We maintain the grass on solar parks and build our own field equipment. Crews now cut under the panel rows with hand trimmers, which is slow and hard on backs. We need a radio-controlled tracked tool carrier with a front flail mower. One person should bring it on a small trailer, drive it off and steer it from the aisle.

The lower panel edges hang at 0.8 m, and the mower is raised only in the aisles. The ground is uneven and often soft. Stones must not reach people or panels. Our chargers and spare packs are 51.2 V. Our workshop will build, mend and sharpen everything itself.

| Need | Target or limit |
|---|---|
| Volume | 10 a year |
| Height, mower down | 800 mm at most |
| Width, length on the trailer | 1,250 and 2,300 mm at most |
| Mass, ready to work | 550 kg at most |
| Mean ground pressure | 25 kPa at most |
| Speed | 4 km/h at least |
| Slope, along and across | 15° |
| Cut width | 750 mm at least |
| Cut height | 50 mm at most |
| Rotor speed | 3,000 rpm |
| Load on the front carrier, mower included | 100 kg |
| Mower raised clear of the ground | 400 mm at least |
| Work on one charge | 1.5 h at 3 kW average |
| Rotor at rest after a stop command | within 7 s |
| Weather protection | IP44 |
| Guarding | ISO 4254-1 |
| Cost of parts, material and shop time | €15,000 each |

**Design reasoning**

**What sizes the machine**

Three cases matter: climbing 15° at the full 550 kg, turning on the spot, and holding 100 kg out in front. At 550 kg the climb takes 1,400 N for the slope and about 630 N for rolling at 12 percent, so 2,030 N in all.

**Fitting under the panels and on the trailer**

Height is spent from the floor up. The battery, 214 mm high, lies on the hull floor between two cross members. The electrics cabinet stands on a deck at 349 mm, and the housing ends at 675 mm.

Two drive motors end to end in the hull would take 448 of its 460 mm of inside width behind their flanges alone, so they lie crosswise inside the track loops.

The lift arms are 1,037 mm long. Pivoted at the hull's front, they would make the machine about 2.9 m long. They pivot near the rear instead and run forward along the housing, which gives about 2.02 m.

**A long footprint on soft ground**

The track is a bought 180 mm excavator track with 34 links of 72 mm. With the front idler raised, only the 465 mm between the first and last rollers would bear: 5,400 N / (2 × 0.18 × 0.465 m) = 32 kPa. That is too much. The idler therefore runs at roller level, the footprint grows to about 0.7 m, and the pressure falls to 21 kPa.

Each track frame has a 10 mm inner plate and a 6 mm roller plate, 120 mm apart, joined by a box beam. A third plate carries the sprocket's outer bearing and comes off to change the track. The idler's axle slides in slots, pushed by an M16 screw that rises at 20° to a window in the outer plate, so the track is tensioned from outside.

**Driving and turning**

Each side has a 1.5 kW motor with a 12:1 gearbox giving 54 N·m at 250 rpm. A chain from 16 to 45 teeth makes that 152 N·m at 89 rpm. On the sprocket's 137.5 mm pitch radius both sides pull 2,200 N, against the 2,030 N needed, and the speed is 4.6 km/h.

A gearbox directly on the sprocket would need about 34:1 and output bearings for the track's pull. The chain allows a small gearbox and leaves that pull to two ordinary flange bearings, which also serves the cost aim.

Bare, the drive and mower chains would draw in a hand, so each runs in a guard: a 2 mm steel face with a bent rim, screwed to welded posts. It comes off to tension the chain. The drive guard also covers the window round the gearmotor and ends 1 mm from the outer plate. The mower's guard ends 6 mm from the side plate, to clear the skid, and its chain runs 62 - 34 = 28 mm inside that gap.

A turn on the spot at 0.6 friction needs 0.6 × 5,400 × 0.7 / 4 = 570 N·m, or 740 N per track over the 766 mm gauge. Rolling adds about 320 N. That nearly uses the rated 1,100 N, so turns on a slope draw on the 120 N·m motor peak.

**Lifting level, and letting the mower float**

A single pair of arms would tilt the mower. Over about 8° of ground-following, one end of a 328 mm sole would stand 46 mm off the ground. Two pairs in a parallelogram keep it level. Their bearings align themselves, so a cross tube ties each pair against rolling.

The 100 kg load and about 40 kg of arms and carrier need 140 × 9.81 × 1.037 = 1,420 N·m. The actuators' lever is shortest at full lift, 168 mm. One 6 kN actuator gives 1,000 N·m there; two give 2,000. They push at the end of 30 mm slots, so with the actuators run in the ground can lift the mower, and within the slots' travel they cannot press it down.

**A rotor that does not shake**

Two 1.5 kW motors each drive one end of the rotor by a sealed chain with 14 teeth on both wheels. One 3 kW motor would put its weight on one side and need a different controller; with two, all four controllers are alike.

Sixteen stirrup flails hang on four rods in two sets, a quarter turn and 53 mm apart. Their 68 mm edges overlap by 15 mm. Each flail pulls 0.215 kg × 0.11 m × (314 rad/s)² = 2.3 kN, so their order along each pair of opposite rods leaves neither a force nor a couple. Four welded weights correct what manufacture adds.

The hood is 3 mm steel with rubber flaps front and rear that hang 24 mm below the flail tips. Skids in slots set the cut between 24 and 40 mm. Two forward arms have 44 mm holes for caster spindles.

**Energy, stops and cables**

The pack holds 5,120 Wh: 1.7 h at 3 kW. A fuse, key isolator and contactor follow it.

Each of two mushroom buttons opens two separate channels. One drops the contactor; the other drops the drivers' enables and the rotor brake's coil. The resting brake relay puts resistors across both mower motors, so the rotor slows with no supply.

Two 13 mm cables rise through the deck, arch over the carrier and are clamped to it. A loop below the deck pays out length as the mower rises, over a rubber-edged opening.

**Made ten at a time**

Ten a year pay for no moulds or castings. Nearly everything made is laser-cut plate, folded sheet, sawn tube or turned bar, MIG-welded and coated. Even the track sprocket is cut from 20 mm plate. Aluminium would lighten the hull, but the mass limit does not ask for it, so cost decides for S235 and S355.

Welding moves things, and the shapes allow for it. Sprocket and idler hubs are bored after welding, shims fill 2 mm at each roller axle, and spring pins locate the track frames. Tracks, bearings, motors, chains and actuators are bought. So is balancing, since it takes a special machine. The brief has the workshop do everything itself, so the buyer must still say whether this may go out.

**Building and servicing**

Once the hull is welded, the track frames are built up and bolted to the cross members through holes in the hull sides. Then come tracks, outer plates, drive chains and their guards; battery, actuators and lower arms; deck, cabinet and upper arms; carrier and covers. The mower is built separately and hung on four M12 bolts.

To change flails, their rods are drawn out through a plugged hole in the right side plate. The workshop can then regrind the bevel on each blade's inner face, taking the same off every flail to keep the balance.

**Check against the brief**

- Volume: served by processes without tooling.
- Height: met, 675 mm.
- Width: met, 1,102 mm over the skids.
- Length: met, about 2,040 mm with the arms level, their longest position.
- Mass: estimated at 439 kg, 9 kg of it chain guards; to be weighed.
- Ground pressure: met, 21 kPa even at 550 kg.
- Speed: met, 4.6 km/h.
- Slope: not shown along it. The rated pull exceeds the need by only 8 percent, at the assumed rolling resistance and before chain losses. Both are to be measured before release; if they use up the margin, a 15-tooth pinion raises it to 16 percent, at 4.3 km/h. Across it, even a centre of gravity at the 675 mm roof would tip only at 34°. Grip, turning, and tipping forward downhill with the mower raised are to be tested.
- Cut width: met, 863 mm over the edges. The tracks measure 946 mm, so each presses down an uncut 41 mm strip and passes must overlap.
- Cut height: met, 24 to 40 mm.
- Rotor speed: met, 3,000 rpm through 1:1 chains.
- Carrier load: the actuators hold it. The folded cheeks reach about 147 MPa at rest. In S235 they would yield at 1.6 times the load, too little on uneven ground, so they are folded from S355MC, which yields at 355 / 147 = 2.4 times the load. Bumps are to be tested, and fatigue at the cheeks' welds, which the stronger steel does not improve, is to be worked out before release.
- Raised clearance: met, about 490 mm with the skids at their lowest.
- Work on one charge: met on capacity, using 88 percent of the pack.
- Rotor stop: about 5 kJ to absorb; to be tested.
- IP44: to be tested. Mower motors, actuators, isolator, charging socket and service plug are also sold unsealed, so each is ordered to IP44 or better. The transmitter, out in the same rain, is still listed without a rating and must be ordered to IP44 too.
- Guarding: to be tested. Hood and flaps are there, and all four chains run in guards, whose rims leave gaps of 1 mm at the drives and 6 mm at the mower, there with the chain 28 mm inside. Stone throw is to be tested.
- Cost: not costed; parts, material and shop time must be added up against the €15,000 before release. Plate work, bought running gear and the chain reduction serve it.

One need is missed, a quick change of packs: the low battery is charged in place, but changing it means taking off cover, cabinet, deck and arms. That leaves the spare packs of little use in the field. A question to the buyer: is charging in place enough? Quick exchange would need a new layout of hull, deck and arms before release, with a way out for the 38 kg pack. The model has only the layout for charging in place.

design.py (build123d, millimetres) builds the pieces and their assembly, and ends with product, the parts list, where each made piece names the folder of its shop programs. Part 1 of 4:

FILE: design.py
"""Radio-controlled tracked tool carrier with a front flail mower. x runs to the rear, y to its right, z up."""

from math import acos, asin, atan2, cos, degrees, dist, hypot, pi, radians, sin, tan

from build123d import *


SIDES = LEFT, RIGHT = -1, 1
CLEAR = {3: 3.4, 4: 4.5, 5: 5.5, 6: 6.6, 8: 9, 10: 11, 12: 13.5, 16: 17.5}  # ISO 273, medium
PITCH = {3: 0.5, 4: 0.7, 5: 0.8, 6: 1, 8: 1.25, 10: 1.5, 12: 1.75, 14: 2, 16: 2}
FLATS = {6: 10, 8: 13, 10: 16, 12: 18, 14: 21, 16: 24}
LEAD_IN, END_TAP = 0.5, 20  # chamfer at a fit; M8 thread in the end of a shaft
EDGE_BREAK = 0.3  # x 45 deg, on the cut edges that a hand meets; where it is not drawn, chamfer mill or tumbler makes it
OPEN_HOLE = 20  # round holes up to this size lie under screws, and keep their edges
BASE = (Align.CENTER, Align.CENTER, Align.MIN)
TOP = (Align.CENTER, Align.CENTER, Align.MAX)
CUT = Mode.SUBTRACT


# ---------------------------------------------------------------- geometry

def polar(centre, radius, angle):
    return centre[0] + radius * cos(radians(angle)), centre[1] + radius * sin(radians(angle))


def ring_of(centre, radius, count, start=0):
    return [polar(centre, radius, start + 360 * k / count) for k in range(count)]


def corners_of(centre, width, height):
    return [(centre[0] + i * width / 2, centre[1] + j * height / 2) for i in (-1, 1) for j in (-1, 1)]


def square_of(centre, side, turn=0):
    return ring_of(centre, side / 2 ** 0.5, 4, 45 + turn)


def mirrored(half):
    """Corners on one side of the x axis, and back on the other."""
    return half + [(x, -y, *r) for x, y, *r in reversed(half) if y]


def outline(corners):
    """A face through corners (x, y) or (x, y, radius)."""
    points, arcs = [Vector(c[0], c[1]) for c in corners], []
    for k, corner in enumerate(corners):
        at, radius = points[k], corner[2] if len(corner) > 2 else 0
        back, on = (points[k - 1] - at).normalized(), (points[(k + 1) % len(points)] - at).normalized()
        half = acos(max(-1, min(1, back.dot(on)))) / 2
        leg, rise = radius / tan(half), radius / sin(half) - radius
        arcs.append((at + back * leg, at + (back + on).normalized() * rise, at + on * leg) if radius else (at, None, at))
    edges = []
    for (start, middle, end), following in zip(arcs, arcs[1:] + arcs[:1]):
        if middle is not None:
            edges.append(Edge.make_three_point_arc(start, middle, end))
        if (following[0] - end).length > 1e-6:
            edges.append(Edge.make_line(end, following[0]))
    face = Face(Wire(edges))
    return face if face.normal_at().Z > 0 else -face


def folded(path, thickness, radius=None):
    """The section of a folded sheet: path is one face, and the metal lies to its left."""
    radius = radius or thickness
    headings = [atan2(b[1] - a[1], b[0] - a[0]) for a, b in zip(path, path[1:])]
    near, far = [], []
    for k, (x, y) in enumerate(path):
        before, after = headings[max(k - 1, 0)], headings[min(k, len(headings) - 1)]
        turn = (after - before + pi) % (2 * pi) - pi
        radii = (0, 0) if not turn else (radius + thickness, radius) if turn > 0 else (radius, radius + thickness)
        near.append((x, y, radii[0]))
        far.append((*polar((x, y), thickness / cos(turn / 2), degrees(before + turn / 2) + 90), radii[1]))
    return outline(near + far[::-1])


def cut_edges(sheet, screw_hole=OPEN_HOLE):
    """The rims of a flat or folded sheet's two skins, without its screw holes."""
    rims = {face: set(face.edges()) for face in sheet.faces()}
    skins, edges = list(sheet.faces().sort_by(SortBy.AREA)[-2:]), []
    for face in skins:
        for edge in face.edges():
            other = next(other for other, rim in rims.items() if other != face and edge in rim)
            if face.normal_at(edge @ 0.5).dot(other.normal_at(edge @ 0.5)) < 0.5:
                edges += [] if edge.is_closed and 2 * edge.radius <= screw_hole else [edge]
            elif other not in skins:
                skins.append(other)
    return ShapeList(edges)


def runs(wheels):
    """The straight runs of a band round wheels (x, z, radius), anticlockwise: heading, length, and the wrap that follows."""
    legs = []
    for a, b in zip(wheels, wheels[1:] + wheels[:1]):
        apart = dist(a[:2], b[:2])
        lean = asin((a[2] - b[2]) / apart)
        legs.append((atan2(b[1] - a[1], b[0] - a[0]) + lean, apart * cos(lean)))
    return [(heading, length, (on[0] - heading) % (2 * pi)) for (heading, length), on in zip(legs, legs[1:] + legs[:1])]


def band_length(wheels):
    return sum(length + wrap * wheel[2] for (_, length, wrap), wheel in zip(runs(wheels), wheels[1:] + wheels[:1]))


def station(wheels, travel):
    """The place on a band, so far after it leaves the first wheel; its x runs along the band, its y inward."""
    travel %= band_length(wheels)
    for (heading, length, wrap), a, b in zip(runs(wheels), wheels, wheels[1:] + wheels[:1]):
        if travel <= length:
            return Location(polar(polar(a, a[2], degrees(heading) - 90), travel, degrees(heading)), degrees(heading))
        travel -= length
        if travel <= wrap * b[2] + 1e-9:
            heading = degrees(heading + travel / b[2])
            return Location(polar(b, b[2], heading - 90), heading)
        travel -= wrap * b[2]


def first_link(wheels, pitch):
    """The travel to the first link that meshes with the first wheel, which has a link on its x axis."""
    return (pi / 2 - runs(wheels)[0][0]) * wheels[0][2] % pitch


def mesh_angle(wheels, pitch):
    """The angle at which the second wheel of a chain meshes."""
    heading, length, _ = runs(wheels)[0]
    return degrees(heading + (first_link(wheels, pitch) - length) % pitch / wheels[1][2]) - 90


def band_face(wheels, grow):
    grown, edges = [(x, z, r + grow) for x, z, r in wheels], []
    for (heading, _, wrap), a, b in zip(runs(grown), grown, grown[1:] + grown[:1]):
        out = degrees(heading) - 90
        edges.append(Edge.make_line(polar(a, a[2], out), polar(b, b[2], out)))
        edges.append(Edge.make_three_point_arc(*(polar(b, b[2], out + degrees(wrap) * f) for f in (0, 0.5, 1))))
    return Face(Wire(edges))


def tensioned(wheels_at, length, guess):
    """The wheels, with the one that slides set so that a band of this length is taut."""
    for _ in range(8):
        now = band_length(wheels_at(guess))
        guess += (length - now) / (band_length(wheels_at(guess + 1)) - now)
    return wheels_at(guess)


def turned(profile):
    """The half section of a round piece, from (diameter, z) corners."""
    return Plane.XZ * outline([(d / 2, z) for d, z in profile])


def holes(places, diameter):
    """Round holes in the sketch that is being drawn."""
    with Locations(*places):
        Circle(diameter / 2, mode=CUT)


def slots(places, travel, width, angle=0):
    with Locations(*places):
        SlotCenterToCenter(travel, width, rotation=angle, mode=CUT)


# ---------------------------------------------------------------- sizes: running gear

TRACK_Y, TRACK_WIDTH, TRACK_PITCH, TRACK_LINKS = 383, 180, 72, 34  # excavator track 180 x 72 x 34, set to 10 to 15 mm of sag
CORD_IN, CORD_OUT, LUG_HEIGHT = 10, 11, 19  # rubber inside and outside the steel cords
GUIDE_HEIGHT, POCKET_DEPTH = 24, 15
SPROCKET, SPROCKET_TEETH, SPROCKET_THICK, TOOTH_HEIGHT = (742, 288), 12, 20, 13
SPROCKET_ROOT = SPROCKET_TEETH * TRACK_PITCH / (2 * pi) - CORD_IN
TREAD_Z = LUG_HEIGHT + CORD_OUT + CORD_IN
ROLLER_D, ROLLER_WIDTH, ROLLER_WAIST, ROLLER_GAP = 110, 100, 56, 56
ROLLERS = [(240 + 155 * k, TREAD_Z + ROLLER_D / 2) for k in range(4)]
IDLER_D, IDLER_THICK, IDLER_GAP, IDLER_HUB_D = 270, 10, 60, 80
IDLER_TRAVEL = (-20, 40)  # forward to tension the track, back to take it off
TRACK_WHEELS = tensioned(lambda x: [(*SPROCKET, SPROCKET_ROOT + CORD_IN), (x, TREAD_Z + IDLER_D / 2, IDLER_D / 2 + CORD_IN),
                                    (*ROLLERS[-1], ROLLER_D / 2 + CORD_IN)], TRACK_LINKS * TRACK_PITCH, 0)
IDLER = TRACK_WHEELS[1][:2]
BEARING_BORE, BEARING_D, BEARING_WIDTH, BEARING_RING, WHEEL_BORE = 20, 47, 14, 28.6, 40  # 6204-2RS C3
BEARING_SEAT, BEARING_JOURNAL = BEARING_D - 0.025, BEARING_BORE - 0.015  # N7 in the wheel, which turns; g6 on the axle, which stands
FRAME_GAP, AXLE_SHIM, AXLE_D, AXLE_THREAD, AXLE_TAP = 120, 2, 25, 12, 28  # shims take up the welded frame's scatter
AXLE_LENGTH, AXLE_SHOULDER = FRAME_GAP - AXLE_SHIM, ROLLER_WIDTH / 2 - BEARING_WIDTH - 0.4  # the inner rings float
AXLE_SPACER_D, AXLE_SPACER = 28, (AXLE_LENGTH - ROLLER_WIDTH) / 2 - 0.2  # passes a wheel's side load to the frame
INNER_THICK, PLATE = 10, 6
FRAME_IN = TRACK_Y - AXLE_LENGTH / 2
FRAME_OUT, FRAME_Y = FRAME_IN + FRAME_GAP, FRAME_IN + FRAME_GAP / 2
INNER_Y, OUTER_GAP = FRAME_IN - INNER_THICK, 14
OUTER_Y = FRAME_OUT + PLATE + OUTER_GAP
BEAM_X, BEAM_LENGTH, BEAM_HEIGHT, BEAM_WALL, BEAM_Z = 300, 285, 40, 4, 178
BUSH_D, BUSH_LENGTH, BUSH_FLANGE = 24, INNER_THICK + 0.5, (32, 2)  # the idler slides on these with its bolts tight
FORK_REACH, FORK_HEIGHT, FORK_WIDTH, YOKE_THICK = 152, 48, AXLE_LENGTH - 2, 15
SCREW_ANGLE, END_AT, END_THICK, END_ABOVE, ROCKER = 20, 316, 10, 22, 8  # the tension screw rises to the outer plate's window
END_BELOW = (IDLER[1] + END_AT * sin(radians(SCREW_ANGLE)) - BEAM_Z - BEAM_HEIGHT / 2) / cos(radians(SCREW_ANGLE))
TIE_BARS, TIE_D, TIE_LENGTH = [(160, 280), (590, 338)], 22, OUTER_Y - FRAME_IN
SHAFT_D, COLLAR_D, SHAFT_TAP, HUB_D, HUB_LENGTH, SLEEVE_D = 30, 40, 24, 60, 80, 40
KEYS = {14: (5, 3, 2.3), 20: (6, 3.5, 2.8), 25: (8, 4, 3.3), 30: (8, 4, 3.3)}  # DIN 6885 by shaft: width, depth in the shaft, depth in the hub
KEY_HEIGHT = {14: 5, 20: 6, 25: 7, 30: 7}
UCFC = dict(bore=30, flange=125, thick=10, boss=78, high=23, ring=(-6, 32), bolts=ring_of((0, 0), 50, 4, 45), spigot=(80, 8))  # UCFC206
SHAFT_Y = INNER_Y - UCFC["ring"][1]
HUB_Y, WHEEL_Y, WHEEL_HUB = TRACK_Y - HUB_LENGTH / 2, OUTER_Y + PLATE + UCFC["ring"][1], 30
SHAFT_LENGTH = WHEEL_Y + WHEEL_HUB - 0.5 - SHAFT_Y
SHAFT_COLLAR = INNER_Y - UCFC["ring"][0] - SHAFT_Y, HUB_Y - SHAFT_Y
SPROCKET_KEYWAY = (TRACK_Y - SHAFT_Y, 70)  # middle and length of two
WHEEL_KEYWAY = (WHEEL_Y + WHEEL_HUB / 2 - SHAFT_Y, WHEEL_HUB + KEYS[SHAFT_D][0])  # two, open at the end: the chain wheel's hub is short

CHAIN_PITCH, CHAIN_ROLLER, CHAIN_INSIDE, CHAIN_PLATE, CHAIN_HEIGHT, CHAIN_PIN, TOOTH_WIDTH = 12.7, 8.5, 7.8, 1.5, 11.4, 17, 7.2  # ISO 606 08B-1
SEALED_PIN = 20.5  # 428 O-ring chain, which runs on the same sprockets and keeps its grease
PINION_TEETH, WHEEL_TEETH, DRIVE_LINKS, DRIVE_Z = 16, 45, 76, 276
TOOL_MOTOR_TEETH, ROTOR_TEETH, TOOL_LINKS = 14, 14, 48


def chain_radius(teeth):
    return teeth * CHAIN_PITCH / (2 * pi)


DRIVE_WHEELS = tensioned(lambda x: [(*SPROCKET, chain_radius(WHEEL_TEETH)), (x, DRIVE_Z, chain_radius(PINION_TEETH))], DRIVE_LINKS * CHAIN_PITCH, 460)
DRIVE, PINION_ANGLE = DRIVE_WHEELS[1][:2], mesh_angle(DRIVE_WHEELS, CHAIN_PITCH)
MOTOR_D, DRIVE_END_Y, DRIVE_FLANGE, DRIVE_SQUARE, DRIVE_TRAVEL, DRIVE_SHAFT = 107, 226, 9, 104, 10, 25  # the gearmotor behind its nose
DRIVE_Y, PINION_HUB, NUT_PLATE = FRAME_OUT + PLATE, 32, 8
DRIVE_PLUG = (-10, 18, 26, 35)  # an angled plug on the gearmotor's end: off its axis, stand-off, diameter, length
PINION_Y = WHEEL_Y + WHEEL_HUB - PINION_HUB
GUARD_Y, GUARD_THICK, GUARD_POST_D = 545, 2, 16  # the chain guards' faces clear the chain wheels' bolts by 3.6 mm, and stay within the skids
DRIVE_GUARD, DRIVE_RIM = [(*SPROCKET, 106), (412, 262, 86)], GUARD_Y - OUTER_Y - PLATE - 1  # covers the outer plate's window round the gearmotor too
DRIVE_POSTS = [(420, 191), (600, 191), (560, 357)]


def on_screw(along, above=0):
    """A place on the tension screw, from the idler's axle."""
    return polar(polar(IDLER, along, SCREW_ANGLE), above, SCREW_ANGLE + 90)


# ---------------------------------------------------------------- sizes: hull, housing and lift

HULL_Y, HULL_BOTTOM, HULL_TOP, SHEET, COVER_THICK = 230, 110, 675, 4, 3
FLOOR_Z, DECK_Z = HULL_BOTTOM + SHEET, 349
REAR_TOP, REAR_KNEE, REAR_WALL_X, REAR_WALL_TOP = (1010, HULL_TOP), (1040, 548), 925, 290
FLOOR_PATH = [(-102, 142), (-70, HULL_BOTTOM), (875, HULL_BOTTOM), (REAR_WALL_X, 165), (REAR_WALL_X, REAR_WALL_TOP)]
REAR_ANGLE = degrees(atan2(REAR_TOP[1] - REAR_KNEE[1], REAR_TOP[0] - REAR_KNEE[0]))
REAR_UP, LEDGE_HALF = 64, 100  # the ledge under the housing cover
REAR_MIDDLE = polar(REAR_KNEE, REAR_UP, REAR_ANGLE)
REAR_HEIGHT, REAR_TAB, REAR_BOLT_IN, REAR_BOLT_APART = 124, 45, 22, 88
REAR_BOLTS = [polar(polar(REAR_MIDDLE, k * REAR_BOLT_APART / 2, REAR_ANGLE), REAR_BOLT_IN, REAR_ANGLE + 90) for k in (-1, 1)]
CROSS_XS, CROSS_SIZE, CROSS_WALL, FOOT_THICK, FOOT_BOLTS = (200, 630), 60, 4, 10, (94, 70)
CROSS_HALF = INNER_Y - FOOT_THICK
DOWEL_D, DOWEL_LENGTH, DRIVER_HOLE = 12, 20, 24  # spring pins set the tracks parallel; a socket reaches the frames' bolts through the hull
WALL_Y, WALL_LENGTH, DECK_HALF, DECK_STUD_Y = 156, 440, 186, 175
DECK_FRONT, DECK_REAR = CROSS_XS[0] - WALL_LENGTH / 2, CROSS_XS[0] + WALL_LENGTH / 2
DECK_STUD_XS = [CROSS_XS[0] + 170 * k for k in (-1, 0, 1)]
COVER_X, COVER_HALF, COVER_WAIST_X, COVER_WIDE_X, COVER_REAR = 416, 140, 576, 711, 1000
COVER_BOLT, COVER_FOOT = (788, 641), 36
COVER_STUDS = [(COVER_X - 22, s * 100) for s in SIDES]

LOWER_PIVOT, UPPER_PIVOT, ARM_LENGTH, ARM_ANGLE, LIFT_RANGE = (810, 440), (810, 550), 1037, 190.3, (-5, 25)
ARM_Y, ARM_HEIGHT, ARM_WIDTH, TUBE_WALL, ARM_TAIL, ARM_END, CAP_THICK = 206, 60, 30, 3, 28, 991, 15
ARM_DRAIN = (ARM_END - 12, 6)  # place and size, in the underside
LOWER_PIN, UPPER_PIN = (polar(pivot, ARM_LENGTH, ARM_ANGLE) for pivot in (LOWER_PIVOT, UPPER_PIVOT))
UCF204 = dict(bore=20, flange=86, thick=11, boss=60, high=25, ring=(2, 33), bolts=square_of((0, 0), 64))
PIVOT_D, EYE_D, EYE_Y, EYE_LENGTH, SPACER_D, PIVOT_THREAD = 20, 32, 189, 38, 28, 16
PIVOT_Y = HULL_Y + PLATE + UCF204["ring"][1]
PIVOT_SPACER = HULL_Y + PLATE + UCF204["ring"][0] - EYE_Y - EYE_LENGTH
PIVOT_SHANK, PIVOT_RELIEF, PIVOT_LENGTH, PIVOT_HEAD = PIVOT_Y - EYE_Y - 2, 4, 106, (26, 7)
PIVOT_FLATS, PIVOT_FLAT_DEPTH = 22, 6  # for a spanner
TIE_AT, TIE_SIZE, LUG_DROP = 230, 40, 58  # the lower arms' cross tube
UPPER_TIE_AT, UPPER_TIE_DROP, UPPER_TIE_D = 248, 10, 30  # keeps the upper arms from rolling in their self-aligning bearings, and rises behind the cover's gussets
FLOAT, LUG_RADIUS = 30, 16  # the slot in the arms' lugs: the mower rides on its skids, from 41 mm under the tracks to 105 mm above
ACTUATOR_Y, ACTUATOR_BASE, ACTUATOR_EYE, LUG_GAP, CLEVIS_D = 168, (850, 160), 24, 25, 12
PISTON_X, PISTON, PUSH_ROD_D = 100, 12, 22  # the actuator's nut, at the inner end of its rod
CLEVIS_GRIP, CLEVIS_END, CLIP_GROOVE, CLIP_THICK = LUG_GAP + 2 * PLATE + 0.8, 4.5, 10, 1.2


def rod_pin(lift):
    return polar(polar(LOWER_PIVOT, TIE_AT, ARM_ANGLE - lift), LUG_DROP, ARM_ANGLE - lift + 90)


ROD_PIN = rod_pin(0)
ACTUATOR_LENGTH = dist(ACTUATOR_BASE, ROD_PIN)
ACTUATOR_ANGLE = degrees(atan2(ROD_PIN[1] - ACTUATOR_BASE[1], ROD_PIN[0] - ACTUATOR_BASE[0]))
STROKE = [dist(ACTUATOR_BASE, rod_pin(lift)) - ACTUATOR_LENGTH for lift in LIFT_RANGE]

STEEL, CARRIER_Y, CHEEK_Y, CHEEK_X, CHEEK_REAR, CHEEK_Z = 5, 131, 177, -256, -183, (220, 452)
CARRIER_FACE, HITCH_SHIM = CARRIER_Y + STEEL, 1  # shims take up the play between carrier and mower
KFL = dict(bore=15, flange=67, thick=6.5, boss=36, high=13, ring=(2, 18.5), bolts=ring_of((0, 0), 26.5, 2))  # KFL002
KFL_ANGLE, CARRIER_SHAFT_D, BALL_WIDTH, ROD_END_THREAD = 50, 15, 12, 14
KFL_SCREWS = [hole for pin in (LOWER_PIN, UPPER_PIN) for hole in ring_of(pin, KFL["bolts"][0][0], 2, KFL_ANGLE)]
CARRIER_SPACER = ARM_Y - BALL_WIDTH / 2 - CHEEK_Y - KFL["ring"][1]
CARRIER_SHAFT_LENGTH = 2 * ARM_Y + BALL_WIDTH + 0.6  # the washers seat on the shaft, and leave the rod ends free
CARRIER_TUBES, CHEEK_BOLT, GUARD_X = [(-260, 385), (-260, 248)], (-216, 421), -259
HITCH_HOLES = [(-266, 378 - 31 * k) for k in range(4)] + [(-292, 275)]
HITCH_BOLTS = [(-292, 353), (-332, 282)]

# ---------------------------------------------------------------- sizes: mower

TOOL_Y, ROTOR, HOOD_TOP, HOOD_LIP_Z, HOOD_THICK = 501, (-538, 210), 352, 200, 3
TOOL_FACE = TOOL_Y + STEEL
HOOD_LIP, HOOD_FOOT, HOOD_FRONT, HOOD_REAR, HOOD_KNEE = (-754, HOOD_LIP_Z), (-713, HOOD_LIP_Z), (-636, HOOD_TOP), (-444, HOOD_TOP), (-367, HOOD_LIP_Z)
TOOL_WHEELS = tensioned(lambda apart: [(*ROTOR, chain_radius(ROTOR_TEETH)), (*polar(ROTOR, apart, 27.5), chain_radius(TOOL_MOTOR_TEETH))], TOOL_LINKS * CHAIN_PITCH, 216)
TOOL_MOTOR, TOOL_MOTOR_ANGLE = TOOL_WHEELS[1][:2], mesh_angle(TOOL_WHEELS, CHAIN_PITCH)
TOOL_MOTOR_LENGTH, SHIELD, TOOL_SHAFT, MOTOR_CIRCLE, MOTOR_TRAVEL = 146, 14, 14, 84, 8
MOTOR_SCREWS = ring_of((0, 0), MOTOR_CIRCLE / 2, 4, 45)
DISC_D, DISC_THICK, DISC_BORE, DISC_HOLES, DISC_SINK_D, DISC_SINK = 110, 10, 44, 8, 11, 6.5
DISC_RIM_HOLE, DISC_RIM_HOLES = 4, ring_of((0, 0), 49, 2, 30)
JACK_X, JACK_Y, JACK_Z, JACK_LENGTH = -415, 470, 342, 30  # a screw that pushes each motor back to tension its chain
JACK_TIP = TOOL_MOTOR[0] - ((MOTOR_D / 2) ** 2 - (JACK_Z - 8 / 2 - TOOL_MOTOR[1]) ** 2) ** 0.5
TOOL_HUB_Y, TOOL_HUB, TOOL_HUB_D = 502, 30, 41
TOOL_GUARD, TOOL_RIM = [(*ROTOR, 62), (*TOOL_MOTOR, 62)], GUARD_Y - TOOL_FACE - 6  # round the motor's disc and the bearing's bolts, and clear of the skid
TOOL_POSTS = [polar(polar(ROTOR, along, 27.5), off, 117.5) for along in (50, 160) for off in (-52, 52)]
UCF205 = dict(bore=25, flange=95, thick=13, boss=68, high=27, ring=(2, 36), bolts=square_of((0, 0), 70))  # inside the side plates
UCF205_ANGLE = -22
ROTOR_BOLTS = square_of(ROTOR, 70, UCF205_ANGLE)
RIB_Y, BRIDGE_Z, BRACE_ANGLE = CARRIER_FACE + HITCH_SHIM, 365, 42
BACK_ANGLE = degrees(atan2(HOOD_KNEE[1] - HOOD_REAR[1], HOOD_KNEE[0] - HOOD_REAR[0]))
STAY_SIZE, STAY_LENGTH, STAY_DOWN = 30, 504, 108
STAY = polar(polar(HOOD_REAR, STAY_DOWN, BACK_ANGLE), STAY_SIZE / 2, BACK_ANGLE + 90)
FORE_Y, FORE_TIP, FORE_KNEE, FORE_TOP, FORE_HOLE = 443, (-982, 263), (-809, 274), (-681, 359), 44
FORE_PATH = [(-612, HOOD_TOP + HOOD_THICK), (FORE_TOP[0] + 1, HOOD_TOP + HOOD_THICK), (FORE_KNEE[0] + 1, FORE_KNEE[1] - 4), (FORE_TIP[0] + 5, FORE_TIP[1] - 3)]
REAR_BEAM, REAR_BEAM_Z, BEAM_DRAIN = (30, 50), 165, 6
REAR_BEAM_X = HOOD_KNEE[0] + REAR_BEAM[0] / 2
STRIP_X, STRIP_HALF, STRIP_SCREW_X, FLAP_SCREW_Z, FLAP_THICK = -763, FORE_Y - 1, -738, 181, 5
STRIP_YS = [75 * (k - 5.5) for k in range(12)]
REAR_FLAP_SCREW_Z, FLAP_HEM, FLAP_BOTTOM = 127, 13, 55  # both flaps hang to 24 mm under the flails' tips
FLAP_HALF, FLAP_CORNER = TOOL_Y - 2, (45, 70)  # both reach the side plates; the front one's lower corners are cut back to those plates' noses
SKID_BOLTS, SKID_TRAVEL, SOLE_Z, SOLE_WIDTH, SOLE_TAPER = [(-509 + 174 * k, 120) for k in (-1, 0, 1)], 16, 52, 45, 28
SOLE_PATH = [(-730, 88), (-683, SOLE_Z), (-355, SOLE_Z), (-308, 88)]
SKID_NOTCHES, SKID_NOTCH = (-656, -509, -372), (26, 13)
ROTOR_TUBE_D, ROTOR_WALL, ROTOR_HALF = 60, 5, 458
FLAIL_PITCH, STAR_THICK, STAR_WAIST, ROD_CIRCLE, ROD_D = 106, 4, 42, 83, 14
FLAIL_ORDER = [0, 2, 2, 0, 2, 0, 0, 2]  # which of two opposite rods each flail of a set hangs on: no force and no couple is left, and their pull doesn't bow the tube
SET_YS = [s * FLAIL_PITCH / 4 for s in SIDES]  # two sets, a quarter turn and half a pitch apart, so that the edges overlap by 15 mm
FLAIL_SEATS = [(rod + k, y + FLAIL_PITCH * (bay - (len(FLAIL_ORDER) - 1) / 2)) for k, y in enumerate(SET_YS) for bay, rod in enumerate(FLAIL_ORDER)]  # rod, y
STARS = sorted((y + FLAIL_PITCH * (bay - len(FLAIL_ORDER) / 2), k) for k, y in enumerate(SET_YS) for bay in range(len(FLAIL_ORDER) + 1))  # y, set
STAR_FACE = (len(FLAIL_ORDER) * FLAIL_PITCH + STAR_THICK) / 2  # from the middle of a set
ROD_LENGTH = 2 * STAR_FACE - 0.4
FLAIL_REACH, FLAIL_WIDTH, FLAIL_CHORD, FLAIL_THICK, FLAIL_LAND, FLAIL_BEVEL = 47, 100, 36, 4, 0.5, 35
FLAIL_BEND = 3 * FLAIL_THICK
FLAIL_EDGE = FLAIL_WIDTH - 2 * (FLAIL_BEND + FLAIL_THICK)
WEIGHT_Y, WEIGHT_THICK, WEIGHT_ARC = 433, 10, 90
ROD_ANGLES = [45 + 90 * k for k in range(4)]
ROD_ACCESS = polar(ROTOR, ROD_CIRCLE, 180 + UCF205_ANGLE)  # the rods are drawn out here, on the right, to change flails
STUB_PLUG, STUB_D, STUB_END_D, STUB_KEY, CROSS_PIN_D, CROSS_PIN_IN = 60, 25, 20, 22, 8, 38
STUB_SEAT, STUB_STEP, STUB_END = (y - ROTOR_HALF for y in (TOOL_Y - UCF205["ring"][1] - 0.5, TOOL_HUB_Y, TOOL_HUB_Y + TOOL_HUB - 0.5))
STOP_X, STOP_Y, STOP_SIZE, STOP_BASE, STOP_LID, STOP_SCREWS, STOP_THREAD = -505, 467, 66, 27, 23, 44, 11
JUNCTION_X, JUNCTION_STUD_Y, LEAD_HOLE, GROMMET_SEAT = -340, 72, (-338, 220), 30
JUNCTION_Z = REAR_BEAM_Z + REAR_BEAM[1] / 2
CLAMP_WALL, CLAMP_REACH, LEAD_CLAMP_Y, LEAD_BUNDLE = 2, 20, 300, 22  # rubber-lined cable clamps
MOWER_CABLE = 13  # three phases of 4 mm2 and nine cores of 0.34 mm2, in a PUR sheath
CARRIER_CLAMPS = (64, 24)  # y of their studs
BRAKE = (100, 44, 30)  # the rotor's brake, on the back of the rear beam

# ---------------------------------------------------------------- sizes: electrics

CABINET_X, CABINET, CABINET_WALL, DOOR_HEIGHT = 212, (245, 330, 132), 3, 18
DOOR_Z, LOCK_X, HINGE_X, HINGE_UP = DECK_Z + CABINET[2], -80, 116, 11
PANEL_THICK = 6  # spreads the controllers' heat
PANEL_Z = DECK_Z + CABINET_WALL + PANEL_THICK
CABINET_STUDS, CABINET_FACET = corners_of((0, 0), 180, 296), (16, 26, 66)
GLAND_X, GLAND_YS = -20, [36 * (k - 3.5) for k in range(8)]
GLAND_SIZES = [25, 20, 25, 20, 20, 25, 20, 25]  # drive, battery, mower, lift; lift, mower, battery, drive
GLAND_FLATS, GLAND_BORE = {20: 24, 25: 29}, {20: 13, 25: 17}
BRIDGE = (86, 256)  # the heat bridge, through the cabinet's floor under the controllers
FAN, FAN_BORE, FAN_SCREWS, FILTER, FAN_Y, FAN_UP = (60, 25), 56, 50, (66, 7), 100, 95  # in the cabinet's rear wall
CABLE_WAY = mirrored([(18, 70, 10), (32, 90, 10), (66, 90, 10), (82, 66, 10)])  # in the deck: the tool's cables rise here
CONTROLLER, CONTROLLER_X, CONTROLLER_YS = (88, 62, 50), 58, (-102, -34, 34, 102)
SUPPLY_STUD_XS, BOOT_D, BOOT_HEIGHT = (-2, 24), 18, 16  # plus and minus on each controller, from its middle
ROW_X, EAR, EAR_THICK = -76, 12, 4.5
RECEIVER, CONTACTOR, FUSE_BLOCK, LIFT_DRIVER, CONVERTER = (52, 24, 16), (52, 42, 68), (52, 22, 36), (52, 46, 40), (52, 30, 30)
RECEIVER_Y, CONTACTOR_Y, FUSE_BLOCK_Y, LIFT_DRIVER_Y, CONVERTER_Y = -30, 7, 42, 79, 120
BOARD, BOARD_Y, STANDOFF, STANDOFF_HOLE = (72, 90, 1.6), -92, 8, 4.2
BOARD_HOLES = corners_of((0, 0), BOARD[0] - 10, BOARD[1] - 10)
BOARD_PLUGS = {"supply": (-26, 28), "stop 1": (-26, 6), "coil": (-26, -13), "stop 2": (-26, -25), "enable": (-17, -35), "receiver": (2.9, -34),
               "mirror": (22, -29), "drivers": (27, 1.25)}  # pin 1 of each
BATTERY, BATTERY_X, MAT_THICK = (364, 270, 214), sum(CROSS_XS) / 2, 3  # sixteen prismatic cells
STRAP_X, STRAP_WIDTH, STRAP_STUD_Y, PAD_THICK, PAD_SQUEEZED = 480, 60, 160, 6, 4
STRAP_HEIGHT = MAT_THICK + BATTERY[2] + PAD_SQUEEZED
STRAP_STUDS = corners_of((STRAP_X, 0), 34, 2 * STRAP_STUD_Y)
FUSE, FUSE_X, CHARGE_FUSE_Y, ISOLATOR_Z, ISOLATOR_BOLT_Y = (70, 36, 34), 760, -60, 235, 36
ISOLATOR_Y, CHARGE_Y, DRIVE_CLAMP, DRIVE_CABLE = 55, -55, (315, 275), 16
REAR_WALL_BOLTS = [y + s * ISOLATOR_BOLT_Y for y in (ISOLATOR_Y, CHARGE_Y) for s in SIDES]
TRANSMITTER = (880, -52)


def ear_holes(centre, size):
    return [(centre[0] + k * (size[0] + EAR) / 2, centre[1]) for k in (-1, 1)]


PANEL_UNITS = [*(((CONTROLLER_X, y), CONTROLLER) for y in CONTROLLER_YS), ((ROW_X, RECEIVER_Y), RECEIVER), ((ROW_X, CONTACTOR_Y), CONTACTOR),
               ((ROW_X, FUSE_BLOCK_Y), FUSE_BLOCK), ((ROW_X, LIFT_DRIVER_Y), LIFT_DRIVER), ((ROW_X, CONVERTER_Y), CONVERTER)]
PANEL_SCREWS = [hole for centre, size in PANEL_UNITS for hole in ear_holes(centre, size)]
STANDOFFS = [(ROW_X + x, BOARD_Y + y) for x, y in BOARD_HOLES]
FUSE_STUDS = ear_holes((FUSE_X, 0), FUSE) + ear_holes((FUSE_X, CHARGE_FUSE_Y), FUSE)
FLOOR_STUDS = STRAP_STUDS + FUSE_STUDS
FRAME_BOLTS = [hole for x in CROSS_XS for hole in corners_of((x, BEAM_Z), *FOOT_BOLTS)]


# ---------------------------------------------------------------- hull

def make_hull_side():
    with BuildPart() as side:
        with BuildSketch():
            add(outline([(*FLOOR_PATH[1], 10), (*FLOOR_PATH[2], 8), (REAR_WALL_X + 2, FLOOR_PATH[3][1], 8), (REAR_WALL_X + 2, 318, 30), (958, 367, 60), (*REAR_KNEE, 20),
                         (*REAR_TOP, 6), (COVER_WIDE_X, HULL_TOP, 6), (626, 574, 60), (582, 542, 40), (530, 472, 90), (-112, 364, 30), (-135, 335, 30), (-135, 175, 20)]))
            for pivot in (LOWER_PIVOT, UPPER_PIVOT):
                holes([pivot], SPACER_D + 6)
                holes([(pivot[0] + x, pivot[1] + z) for x, z in UCF204["bolts"]], CLEAR[10])
            holes([COVER_BOLT, *REAR_BOLTS], CLEAR[8])
            slots([DRIVE], DRIVE_TRAVEL, MOTOR_D + 5)
            holes(FRAME_BOLTS + TIE_BARS, DRIVER_HOLE)
            with Locations(*[(x, BEAM_Z) for x in CROSS_XS]):
                RectangleRounded(CROSS_SIZE + 0.4, CROSS_SIZE + 0.4, 8, mode=CUT)
        extrude(amount=PLATE)
    return side.part


def make_hull_floor(broken=True):
    with BuildPart() as floor:
        extrude(Plane.XZ * folded(FLOOR_PATH, SHEET), HULL_Y, both=True)
        with BuildSketch(Plane.XY.offset(HULL_BOTTOM)):
            with Locations(*FLOOR_STUDS):
                Circle(6 / 2)
            with Locations(*corners_of((400, 0), 760, 410)):  # drains
                Circle(6)
        extrude(amount=SHEET, mode=CUT)
        with BuildSketch(Plane.YZ.offset(REAR_WALL_X)):
            with Locations((ISOLATOR_Y, ISOLATOR_Z), (CHARGE_Y, ISOLATOR_Z)):
                Circle(12.5)
            with Locations(*[(y, ISOLATOR_Z) for y in REAR_WALL_BOLTS]):
                Circle(CLEAR[6] / 2)
        extrude(amount=-SHEET, mode=CUT)
        if broken:  # the drains too
            chamfer(cut_edges(floor.part, screw_hole=CLEAR[8]), EDGE_BREAK)
    return floor.part


def box_tube(width, height, wall, length):
    """Hollow section to EN 10219, along z about its middle."""
    with BuildPart() as tube:
        with BuildSketch():
            RectangleRounded(width, height, 2 * wall)
            RectangleRounded(width - 2 * wall, height - 2 * wall, wall, mode=CUT)
        extrude(amount=length / 2, both=True)
    return tube.part


def make_cross_member():
    return box_tube(CROSS_SIZE, CROSS_SIZE, CROSS_WALL, 2 * CROSS_HALF)


def make_cross_foot():
    with BuildPart() as foot:
        with BuildSketch():
            RectangleRounded(FOOT_BOLTS[0] + 32, FOOT_BOLTS[1] + 32, 12)
            holes(corners_of((0, 0), *FOOT_BOLTS), CLEAR[10])
            holes([(0, 0)], DOWEL_D)  # its hollow pin vents the tube
        extrude(amount=FOOT_THICK)
    return foot.part


def make_deck_wall():
    """The same both ways round."""
    top = DECK_Z - SHEET
    with BuildPart() as wall:
        extrude(Plane.YZ * folded([(DECK_HALF, top), (WALL_Y, top), (WALL_Y, FLOOR_Z)], SHEET), WALL_LENGTH / 2, both=True)
        with BuildSketch(Plane.XZ.offset(-WALL_Y)):
            with Locations((0, BEAM_Z)):
                RectangleRounded(CROSS_SIZE + 0.4, CROSS_SIZE + 0.4, 8)
            with Locations((0, 272)):  # cable way
                RectangleRounded(200, 80, 20)
            with Locations(*corners_of((0, BEAM_Z), *FOOT_BOLTS)):
                Circle(DRIVER_HOLE / 2)
            with Locations(*[(k * (DRIVE_CLAMP[0] - CROSS_XS[0]), DRIVE_CLAMP[1]) for k in (-1, 1)]):  # the rear one takes a stud
                Circle(6 / 2)
        extrude(amount=-SHEET, mode=CUT)
        with Locations(*[(x - CROSS_XS[0], DECK_STUD_Y, top) for x in DECK_STUD_XS]):
            Cylinder(6 / 2, SHEET, align=TOP, mode=CUT)
    return wall.part


def make_bulkhead():
    with BuildPart() as bulkhead:
        with BuildSketch():
            with Locations((0, 105)):
                Rectangle(2 * WALL_Y, 210)
            with Locations((0, 130)):
                RectangleRounded(200, 100, 25, mode=CUT)
        extrude(amount=SHEET)
    return bulkhead.part


def make_base_lug():
    """Fills the floor's folded corner, at which the actuator pushes.."""
    x, z = ACTUATOR_BASE
    with BuildPart() as lug:
        with BuildSketch():
            add(outline([(x - 45, HULL_BOTTOM), (*FLOOR_PATH[2], 12), (*FLOOR_PATH[3], 12), (REAR_WALL_X, z + 55), (x - 14, z + 14, 15)]))
            add(folded(FLOOR_PATH, SHEET), mode=CUT)
            holes([ACTUATOR_BASE], CLEVIS_D + 0.2)
        extrude(amount=PLATE)
    return lug.part


def make_deck(broken=True):
    lip, reach = 70, 70 / 2 ** 0.5
    with BuildPart() as deck:
        extrude(Plane.XZ * folded([(DECK_REAR, DECK_Z), (DECK_FRONT - 8, DECK_Z), (DECK_FRONT - 8 - reach, DECK_Z - reach)], SHEET), DECK_HALF, both=True)
        with BuildSketch(Plane((DECK_FRONT - 8, 0, DECK_Z), x_dir=(-1, 0, -1), z_dir=(1, 0, -1))):  # arch in the lip
            add(outline(mirrored([(34, 85, 10), (lip + 10, 125)])))
        extrude(amount=SHEET, mode=CUT)
        with BuildSketch(Plane.XY.offset(DECK_Z)):
            add(outline(CABLE_WAY))
            with Locations((CABINET_X + GLAND_X, 0)):
                RectangleRounded(40, 290, 8)
            with Locations(*[(x, s * DECK_STUD_Y) for x in DECK_STUD_XS for s in SIDES]):
                Circle(CLEAR[6] / 2)
            with Locations(*[(CABINET_X + x, y) for x, y in CABINET_STUDS], *COVER_STUDS):
                Circle(6 / 2)
        extrude(amount=-SHEET, mode=CUT)
        if broken:
            chamfer(cut_edges(deck.part), EDGE_BREAK)
    return deck.part


def make_edge_protector():
    """A rubber channel round the deck's cable way."""
    with BuildPart() as trim:
        for start, thick, reach in ((0, 2, 5), (-SHEET, SHEET, 0), (-SHEET - 2, 2, 2)):
            with BuildSketch(Plane.XY.offset(start)):
                add(outline(CABLE_WAY))
                if reach:
                    offset(amount=reach)
            extrude(amount=thick)
        with BuildSketch(Plane.XY.offset(2)):
            add(outline(CABLE_WAY))
            offset(amount=-4)
        extrude(amount=-SHEET - 4, mode=CUT)
        fillet(trim.faces().sort_by(Axis.Z)[-1].inner_wires()[0].edges(), 3)
    return trim.part


def make_housing_cover(broken=True):
    """Roof, X panel, gussets and tabs, folded from one sheet."""
    t, under, bend = COVER_THICK, HULL_TOP - COVER_THICK, 2 * COVER_THICK
    gusset_x, tab_x, tab_half, panel_half = COVER_X + bend + 2, COVER_BOLT[0], 40, COVER_HALF - bend - 2  # a relief at the corners
    edge = [(COVER_X + bend, panel_half), (gusset_x, panel_half), (gusset_x, COVER_HALF - bend), (COVER_WAIST_X, COVER_HALF - bend), (COVER_WAIST_X, COVER_HALF - bend - 3),
            (COVER_WAIST_X + 4, COVER_HALF - bend - 3), (COVER_WAIST_X + 4, COVER_HALF + 2), (COVER_WIDE_X, HULL_Y - 1), (tab_x - tab_half - 4, HULL_Y - 1),
            (tab_x - tab_half - 4, HULL_Y - bend - 3), (tab_x - tab_half, HULL_Y - bend - 3), (tab_x - tab_half, HULL_Y - bend), (tab_x + tab_half, HULL_Y - bend),
            (tab_x + tab_half, HULL_Y - bend - 3), (tab_x + tab_half + 4, HULL_Y - bend - 3), (tab_x + tab_half + 4, HULL_Y - 1)]
    notch = [(848, HULL_Y - 1, 3), (893, 122, 10), (COVER_REAR, 116, 4)]
    with BuildPart() as cover:
        with BuildSketch(Plane.XY.offset(under)):
            add(outline(edge + notch + [(COVER_REAR, 1 - HULL_Y, 4)] + [(x, -y) for x, y in reversed(edge)]))
            add(outline([(622, 78, 5), (745, 0, 5), (622, -78, 5)]), mode=CUT)
            for s in SIDES:
                add(outline([(660, s * 120, 5), (714, s * 164, 8), (786, s * 180, 5), (790, s * 60, 5), (765, s * 46, 5)]), mode=CUT)
        extrude(amount=t)
        front = folded([(COVER_X + bend, HULL_TOP), (COVER_X, HULL_TOP), (COVER_X, DECK_Z + t), (COVER_X - COVER_FOOT, DECK_Z + t)], t)
        extrude(Plane.XZ * front, panel_half, both=True)
        with BuildSketch(Plane.YZ.offset(COVER_X)):
            add(outline([(-88, 606, 3), (88, 606, 3), (0, 553, 3)]))
            add(outline([(-88, 473, 3), (88, 473, 3), (0, 527, 3)]))
            for s in SIDES:
                add(outline([(s * 112, 594, 3), (s * 112, 486, 3), (s * 26, 540, 3)]))
            with Locations(*[(s * 107, 651) for s in SIDES]):
                SlotOverall(16, 9)
        extrude(amount=t, mode=CUT)
        with Locations(*[(x, y, DECK_Z) for x, y in COVER_STUDS]):
            Cylinder(CLEAR[6] / 2, t, align=BASE, mode=CUT)
        for s in SIDES:
            for face_y, start, end, below in ((COVER_HALF, gusset_x, COVER_WAIST_X, [(gusset_x + 8, 512, 3), (gusset_x, 512)]),
                                              (HULL_Y, tab_x - tab_half, tab_x + tab_half, [(tab_x + tab_half, 624, 8), (tab_x - tab_half, 624, 8)])):
                corner = [(s * (face_y - bend), HULL_TOP), (s * face_y, HULL_TOP), (s * face_y, HULL_TOP - bend)]
                extrude(Plane.YZ.offset(start) * folded(corner[::-s], t), end - start, dir=(1, 0, 0))
                extrude(Plane.XZ.offset(-s * face_y) * outline([(start, HULL_TOP - bend), (end, HULL_TOP - bend), *below]), t, dir=(0, -s, 0))
        with BuildSketch(Plane.XZ), Locations(COVER_BOLT):
            Circle(CLEAR[8] / 2)
        extrude(amount=HULL_Y, both=True, mode=CUT)
        if broken:
            chamfer(cut_edges(cover.part), EDGE_BREAK)
    return cover.part


def make_rear_panel(broken=True):
    """y runs down its slope; its ledge carries the rear edge of the housing cover."""
    corner, root = (REAR_UP - (HULL_TOP - COVER_THICK - REAR_KNEE[1]) / sin(radians(REAR_ANGLE)), 0), 8 - REAR_HEIGHT / 2
    with BuildPart() as panel:
        extrude(Plane.XZ * folded([(-HULL_Y, REAR_TAB), (-HULL_Y, 0), (HULL_Y, 0), (HULL_Y, REAR_TAB)], COVER_THICK), REAR_HEIGHT / 2, both=True)
        with Locations((0, root)):
            Box(2 * LEDGE_HALF + 8, 20, COVER_THICK, align=(Align.CENTER, Align.MAX, Align.MIN), mode=CUT)
        extrude(Plane.YZ * folded([polar(corner, REAR_TAB, REAR_ANGLE), corner, (root, 0)], COVER_THICK), LEDGE_HALF, both=True)
        with BuildSketch():
            add(outline([(-110, -36, 8), (110, -36, 8), (70, 30, 8), (-70, 30, 8)]))
        extrude(amount=COVER_THICK, mode=CUT)
        with BuildSketch(Plane.YZ), Locations(*[(k * REAR_BOLT_APART / 2, REAR_BOLT_IN) for k in (-1, 1)]):
            Circle(CLEAR[8] / 2)
        extrude(amount=HULL_Y, both=True, mode=CUT)
        if broken:
            chamfer(cut_edges(panel.part), EDGE_BREAK)
    return panel.part


# ---------------------------------------------------------------- track frames and wheels

def frame_plate_holes():
    holes(ROLLERS, CLEAR[AXLE_THREAD])
    slots([(IDLER[0] + sum(IDLER_TRAVEL) / 2, IDLER[1])], IDLER_TRAVEL[1] - IDLER_TRAVEL[0], BUSH_D + 0.5)
    slots([DRIVE], DRIVE_TRAVEL, MOTOR_D + 3)


def sprocket_bearing_holes():
    holes([SPROCKET], UCFC["spigot"][0] + 0.4)
    holes([(SPROCKET[0] + x, SPROCKET[1] + z) for x, z in UCFC["bolts"]], CLEAR[10])


def make_inner_plate():
    with BuildPart() as plate:
        with BuildSketch():
            add(outline([(-50, 140, 20), (130, 118, 40), (205, 70, 25), (730, 70, 22), (812, 230, 50), (812, 358, 50), (575, 368, 25), (140, 302, 25), (95, 222, 30), (-50, 210, 20)]))
            frame_plate_holes()
            sprocket_bearing_holes()
            holes(TIE_BARS, CLEAR[12])
            holes(FRAME_BOLTS, 10)
            holes([(CROSS_XS[0], BEAM_Z)], DOWEL_D + 0.3)
            slots([(CROSS_XS[1], BEAM_Z)], 4, DOWEL_D + 0.3)
            add(outline([(200, 236, 12), (300, 230, 12), (276, 298, 12), (200, 284, 12)]), mode=CUT)
            add(outline([(548, 245, 12), (655, 245, 12), (655, 315, 12), (548, 315, 12)]), mode=CUT)
        extrude(amount=INNER_THICK)
    return plate.part


def make_roller_plate():
    with BuildPart() as plate:
        with BuildSketch():
            add(outline([(-50, 140, 20), (150, 135, 40), (212, 72, 20), (730, 72, 22), (730, 122, 20), (600, 205, 30), (540, 205, 15), (540, 348, 15), (380, 348, 15), (380, 210, 5),
                         (364, 210, 5), (*on_screw(END_AT + END_THICK + 8, END_ABOVE + 4), 6), (*on_screw(END_AT - 4, END_ABOVE + 4), 4), (*on_screw(END_AT - 4, -76), 6), (-50, 210, 20)]))
            frame_plate_holes()
            slots(square_of(DRIVE, DRIVE_SQUARE), DRIVE_TRAVEL, CLEAR[8])
        extrude(amount=PLATE)
    return plate.part

def make_outer_plate(broken=True):
    with BuildPart() as plate:
        with BuildSketch():
            add(outline([(-97, 84, 105), (305, 66, 50), (362, 134, 70), (440, 163, 50), (495, 156, 40), (595, 52, 45), (732, 52, 30), (855, 240, 90), (855, 411, 110), (-97, 285, 88)]))
            sprocket_bearing_holes()
            holes([ROLLERS[-1]], CLEAR[12])
            add(outline([(226, 316, 4), (284, 226, 6), (316, 240, 6), (278, 320, 4)]), mode=CUT)  # over the tension nuts
            add(outline([(332, 243, 10), (388, 207, 15), (525, 207, 15), (572, 250, 20), (655, 268, 10), (625, 312, 15), (525, 346, 15), (385, 340, 15)]), mode=CUT)
            slots([(239, 102)], 42, PLATE, 96)
        extrude(amount=PLATE)
        if broken:
            chamfer(cut_edges(plate.part), EDGE_BREAK)
    return plate.part


def make_track_beam():
    return box_tube(BEAM_HEIGHT, FRAME_GAP, BEAM_WALL, BEAM_LENGTH)


def make_beam_end():
    """Stands on the beam between the two plates, square to the tension screw, which is its z axis; x points up."""
    with BuildPart() as end:
        with BuildSketch():
            with Locations(((END_ABOVE - END_BELOW) / 2, 0)):
                Rectangle(END_ABOVE + END_BELOW, FRAME_GAP)
            holes([(0, 0)], 20)  # room for the screw to lean, and to lie off the frame's middle
        extrude(amount=END_THICK)
    return end.part


def make_slide_bush():
    """Clamped to the end of the idler's axle, and longer than the plate is thick.."""
    flange_d, flange = BUSH_FLANGE
    with BuildPart() as bush:
        revolve(turned([(13, 0), (BUSH_D - 2 * LEAD_IN, 0), (BUSH_D, LEAD_IN), (BUSH_D, BUSH_LENGTH), (flange_d, BUSH_LENGTH), (flange_d, BUSH_LENGTH + flange), (13, BUSH_LENGTH + flange)]), Axis.Z)
    return bush.part


def make_nut_plate():
    """Slides with the gearmotor, inside the roller plate.."""
    with BuildPart() as plate:
        with BuildSketch():
            RectangleRounded(DRIVE_SQUARE + 22, DRIVE_SQUARE + 22, 11)
            holes([(0, 0)], MOTOR_D + 2)
            holes(square_of((0, 0), DRIVE_SQUARE), 8)
        extrude(amount=NUT_PLATE)
    return plate.part


def bar(diameter, length, thread, depth, ends, lead_in=0):
    """A sawn bar along z from 0, tapped at the named ends."""
    with BuildPart() as rod:
        Cylinder(diameter / 2, length, align=BASE)
        if lead_in:
            chamfer(rod.edges().filter_by(GeomType.CIRCLE), lead_in)
        for z, align in [((0, BASE), (length, TOP))[end] for end in ends]:
            with Locations((0, 0, z)):
                Cylinder(thread / 2, depth, align=align, mode=CUT)
    return rod.part


def make_tie_bar():
    return bar(TIE_D, TIE_LENGTH, 12, AXLE_TAP, [0])


def sleeve(diameter, bore, length):
    with BuildPart() as tube:
        revolve(turned([(bore, 0), (diameter, 0), (diameter, length), (bore, length)]), Axis.Z)
    return tube.part


def make_plate_spacer():
    return sleeve(25, 13, OUTER_GAP)


def guard_face(wheels, posts):
    """The face of a chain guard, in side view about its middle."""
    with BuildPart() as face:
        extrude(band_face(wheels, GUARD_THICK), GUARD_THICK / 2, both=True)
        with Locations(*posts):
            Cylinder(CLEAR[6] / 2, GUARD_THICK, mode=CUT)
    return face.part


def guard_rim(wheels, width):
    """A strip bent round the chain, and welded to the guard's face."""
    with BuildPart() as rim:
        extrude(band_face(wheels, GUARD_THICK), width / 2, both=True)
        extrude(band_face(wheels, 0), width / 2, both=True, mode=CUT)
    return rim.part


def make_drive_guard():
    return guard_face(DRIVE_GUARD, DRIVE_POSTS)


def make_drive_guard_rim():
    return guard_rim(DRIVE_GUARD, DRIVE_RIM)


def make_drive_guard_post():
    return bar(GUARD_POST_D, GUARD_Y - OUTER_Y - PLATE, 6, END_TAP, [1])


def make_mower_guard():
    return guard_face(TOOL_GUARD, TOOL_POSTS)


def make_mower_guard_rim():
    return guard_rim(TOOL_GUARD, TOOL_RIM)


def make_mower_guard_post():
    return bar(GUARD_POST_D, GUARD_Y - TOOL_FACE, 6, END_TAP, [1])


def bearing_seats(stock=0):
    """The bore of a roller or hub, from +z to -z: a seat for a 6204 at each end. stock: what is left on a side for a later cut."""
    half, floor, seat = ROLLER_WIDTH / 2, ROLLER_WIDTH / 2 - BEARING_WIDTH, BEARING_SEAT - 2 * stock
    end = [(BEARING_SEAT + 2 * LEAD_IN, half), (seat, half - LEAD_IN - stock), (seat, floor), (WHEEL_BORE, floor)]
    return end + [(d, -z) for d, z in reversed(end)]


def make_roller():
    half = ROLLER_WIDTH / 2
    tread = [(ROLLER_WAIST, ROLLER_GAP / 2), (ROLLER_D, ROLLER_GAP / 2), (ROLLER_D, half - 2), (ROLLER_D - 4, half)]
    with BuildPart() as roller:
        revolve(turned([(d, -z) for d, z in reversed(tread)] + tread + bearing_seats()), Axis.Z)
    return roller.part


def make_idler_hub(stock=0):
    half, collar = ROLLER_WIDTH / 2, IDLER_HUB_D + 8
    seat = [(collar, IDLER_GAP / 2), (IDLER_HUB_D, IDLER_GAP / 2), (IDLER_HUB_D, half - 1), (IDLER_HUB_D - 2, half)]
    with BuildPart() as hub:
        revolve(turned([(d, -z) for d, z in reversed(seat)] + seat + bearing_seats(stock)), Axis.Z)
    return hub.part


def make_idler_disc():
    with BuildPart() as disc:
        with BuildSketch():
            Circle(IDLER_D / 2)
            holes([(0, 0)], IDLER_HUB_D + 0.3)
            holes(ring_of((0, 0), 87, 6), 62)
        extrude(amount=IDLER_THICK)
    return disc.part


def make_axle():
    half = AXLE_LENGTH / 2
    end = [(AXLE_D, AXLE_SHOULDER), (BEARING_JOURNAL, AXLE_SHOULDER), (BEARING_JOURNAL, half - LEAD_IN), (BEARING_JOURNAL - 2 * LEAD_IN, half),
           (AXLE_THREAD, half), (AXLE_THREAD, half - AXLE_TAP), (0, half - AXLE_TAP)]
    with BuildPart() as axle:
        revolve(turned([(d, -z) for d, z in reversed(end)] + end), Axis.Z)
    return axle.part


def make_axle_spacer():
    return sleeve(AXLE_SPACER_D, BEARING_BORE + 0.5, AXLE_SPACER)


def make_fork_arm():
    """Its notch bears on a spacer of the idler's axle, which is its z axis."""
    with BuildPart() as arm:
        with BuildSketch():
            add(outline(mirrored([(-16, FORK_HEIGHT / 2, 4), (FORK_REACH, FORK_HEIGHT / 2)])))
            slots([(-10, 0)], 20, AXLE_SPACER_D + 0.3)
        extrude(amount=PLATE)
    return arm.part


def make_fork_yoke():
    with BuildPart() as yoke:
        with BuildSketch():
            RectangleRounded(FORK_HEIGHT + 4, FORK_WIDTH, 2)
            holes([(0, 0)], CLEAR[16])
        extrude(amount=YOKE_THICK)
    return yoke.part


def make_track_sprocket():
    root, tip = SPROCKET_ROOT, SPROCKET_ROOT + TOOTH_HEIGHT
    with BuildPart() as sprocket:
        with BuildSketch():
            Circle(root)
            with PolarLocations(0, SPROCKET_TEETH):
                add(outline(mirrored([(root - 4, 16), (tip, 7, 4)])))
            holes([(0, 0)], HUB_D + 0.4)
            holes(ring_of((0, 0), 78, 6), 56)
        extrude(amount=SPROCKET_THICK)
    return sprocket.part


def hub_keyway(bore):
    width, _, depth = KEYS[bore]
    return outline(mirrored([(0, width / 2), (bore / 2 + depth, width / 2)]))


def make_sprocket_hub(stock=0):
    """stock: what is left on a side of the bore until the sprocket is welded on."""
    d, lead_in = SHAFT_D - 2 * stock, LEAD_IN + stock
    bore = [(SHAFT_D + 2 * LEAD_IN, HUB_LENGTH), (d, HUB_LENGTH - lead_in), (d, lead_in), (SHAFT_D + 2 * LEAD_IN, 0)]
    with BuildPart() as hub:
        revolve(turned([(HUB_D - 2, 0), (HUB_D, 1), (HUB_D, HUB_LENGTH - 1), (HUB_D - 2, HUB_LENGTH), *bore]), Axis.Z)
        for turn in (0, 180):
            extrude(Rot(0, 0, turn) * hub_keyway(SHAFT_D), HUB_LENGTH, mode=CUT)
    return hub.part


def key_seat(shaft, middle, length):
    """The floor of a keyway on the +x side of a shaft along z."""
    width, depth, _ = KEYS[shaft]
    with BuildSketch(Plane((shaft / 2 - depth, 0, middle), x_dir=(0, 0, 1), z_dir=(1, 0, 0))) as seat:
        SlotOverall(length, width)
    return seat.sketch


def make_sprocket_shaft():
    d, collar, end = SHAFT_D - 0.02, SHAFT_COLLAR, SHAFT_LENGTH
    with BuildPart() as shaft:
        revolve(turned([(0, 0), (d - 2, 0), (d, 1), (d, collar[0]), (COLLAR_D, collar[0]), (COLLAR_D, collar[1]), (d, collar[1]), (d, end - 1), (d - 2, end),
                        (10, end), (10, end - SHAFT_TAP), (0, end - SHAFT_TAP)]), Axis.Z)
        for keyway in (SPROCKET_KEYWAY, WHEEL_KEYWAY):
            for turn in (0, 180):
                extrude(Rot(0, 0, turn) * key_seat(SHAFT_D, *keyway), SHAFT_D / 2, mode=CUT)
    return shaft.part


def make_shaft_sleeve():
    return sleeve(SLEEVE_D, SHAFT_D + 0.2, OUTER_Y + PLATE + UCFC["ring"][0] - HUB_Y - HUB_LENGTH)


def parallel_key(shaft, length):
    with BuildPart() as key:
        extrude(key_seat(shaft, 0, length), KEY_HEIGHT[shaft])
    return key.part


def make_wheel_key():
    """Square-ended, so that it bears over the whole hub."""
    width, depth, _ = KEYS[SHAFT_D]
    with BuildPart() as key, Locations((SHAFT_D / 2 - depth, 0)):
        Box(KEY_HEIGHT[SHAFT_D], width, WHEEL_HUB, align=(Align.MIN, Align.CENTER, Align.MIN))
    return key.part


def make_track():
    """Bought: the band, two staggered rows of ribbed lugs, and inside a pair of guide horns at each core and a pocket between."""
    foot, crown, half = 6 - CORD_OUT, -CORD_OUT - LUG_HEIGHT, TRACK_WIDTH / 2
    with BuildPart() as lug:
        loft([Plane.XZ.offset(-foot) * outline([(-26, 6), (26, 6), (26, 46), (21, half - 0.5), (-21, half - 0.5), (-26, 46)]),
              Plane.XZ.offset(-crown) * outline([(-18, 18), (18, 18), (18, 46), (11, 73), (-11, 73), (-18, 46)])], ruled=True)
        with Locations(*[(0, crown, z) for z in (29, 40, 51, 62)]):
            Box(40, 2, 1.5, mode=CUT)
        with BuildSketch(Plane.YZ, mode=Mode.PRIVATE) as rib:  # the ribs of its outer flank
            add(outline([(crown + 1, 73), (foot - 6.5, half - 5.5), (foot - 8.5, half), (crown - 2, 75)]))
        for x in (-7, 0, 7):
            extrude(Pos(x) * rib.sketch, 0.75, both=True, mode=CUT)
    with BuildPart() as horn:
        for s in SIDES:
            loft([Plane.XZ.offset(2 - CORD_IN) * outline([(-16, s * 12), (16, s * 12), (16, s * 27), (-16, s * 27)]),
                  Plane.XZ.offset(-CORD_IN - GUIDE_HEIGHT) * outline([(-7, s * 15), (7, s * 15), (7, s * 22), (-7, s * 22)])])
    teeth, cores = ([station(TRACK_WHEELS, first_link(TRACK_WHEELS, TRACK_PITCH) + (k + shift) * TRACK_PITCH) for k in range(TRACK_LINKS)] for shift in (0, 0.5))
    with BuildPart() as track:
        extrude(band_face(TRACK_WHEELS, CORD_OUT), half, both=True)
        extrude(band_face(TRACK_WHEELS, CORD_OUT + 1.5), 2, both=True)  # the mould's seam
        extrude(band_face(TRACK_WHEELS, -CORD_IN), half, both=True, mode=CUT)
        with Locations(*[place * Pos(0, CORD_IN) for place in teeth]):
            Box(38, 2 * POCKET_DEPTH, SPROCKET_THICK + 3, mode=CUT)
        with Locations(*teeth, *[place * Rot(0, 180, 0) for place in cores]):
            add(lug.part)
        with Locations(*cores):
            add(horn.part)
        Box(2000, 10, TRACK_WIDTH, align=(Align.CENTER, Align.MAX, Align.CENTER), mode=CUT)  # the lugs are cut off where the floor presses them flat
    return track.part


# ---------------------------------------------------------------- chains and bought drive parts

def chain(wheels, links, pin=CHAIN_PIN):
    """Bought: rollers, pins and two pairs of plates, as one closed loop."""
    pins = [station(wheels, first_link(wheels, CHAIN_PITCH) + k * CHAIN_PITCH).position for k in range(links)]
    with BuildPart() as loop:
        with BuildSketch(), Locations(*pins):
            Circle(CHAIN_ROLLER / 2)
        extrude(amount=CHAIN_INSIDE / 2, both=True)
        for layer in (0, 1):  # inner and outer plates
            with BuildSketch(mode=Mode.PRIVATE) as plates:
                for a, b in list(zip(pins, pins[1:] + pins[:1]))[layer::2]:
                    SlotCenterPoint((a + b) / 2, b, CHAIN_HEIGHT - layer)
            for s in SIDES:
                extrude(Pos(0, 0, s * (CHAIN_INSIDE / 2 + layer * CHAIN_PLATE)) * plates.sketch, CHAIN_PLATE, dir=(0, 0, s))
        with BuildSketch(), Locations(*pins):
            Circle(2.2)
        extrude(amount=pin / 2, both=True)
    return loop.part


def chain_sprocket(teeth, bore, hub_d, length, keyways=1):
    """Bought with a finished bore: the hub stands on z = 0, the teeth are at its far end."""
    radius, seat = chain_radius(teeth), CHAIN_ROLLER / 2 + 0.02
    with BuildPart() as sprocket:
        with BuildSketch(Plane.XY.offset(length - TOOTH_WIDTH)):
            Circle(radius + 3)
            with PolarLocations(radius, teeth):
                Circle(seat, mode=CUT)
                add(outline(mirrored([(-seat * sin(0.5), seat * cos(0.5)), (4, seat / cos(0.5) + 4 * tan(0.5))])), mode=CUT)
        extrude(amount=TOOTH_WIDTH)
        Cylinder(hub_d / 2, length, align=BASE)
        Cylinder(bore / 2, length, align=BASE, mode=CUT)
        for k in range(keyways):
            extrude(Rot(0, 0, 180 * k) * hub_keyway(bore), length, mode=CUT)
    return sprocket.part
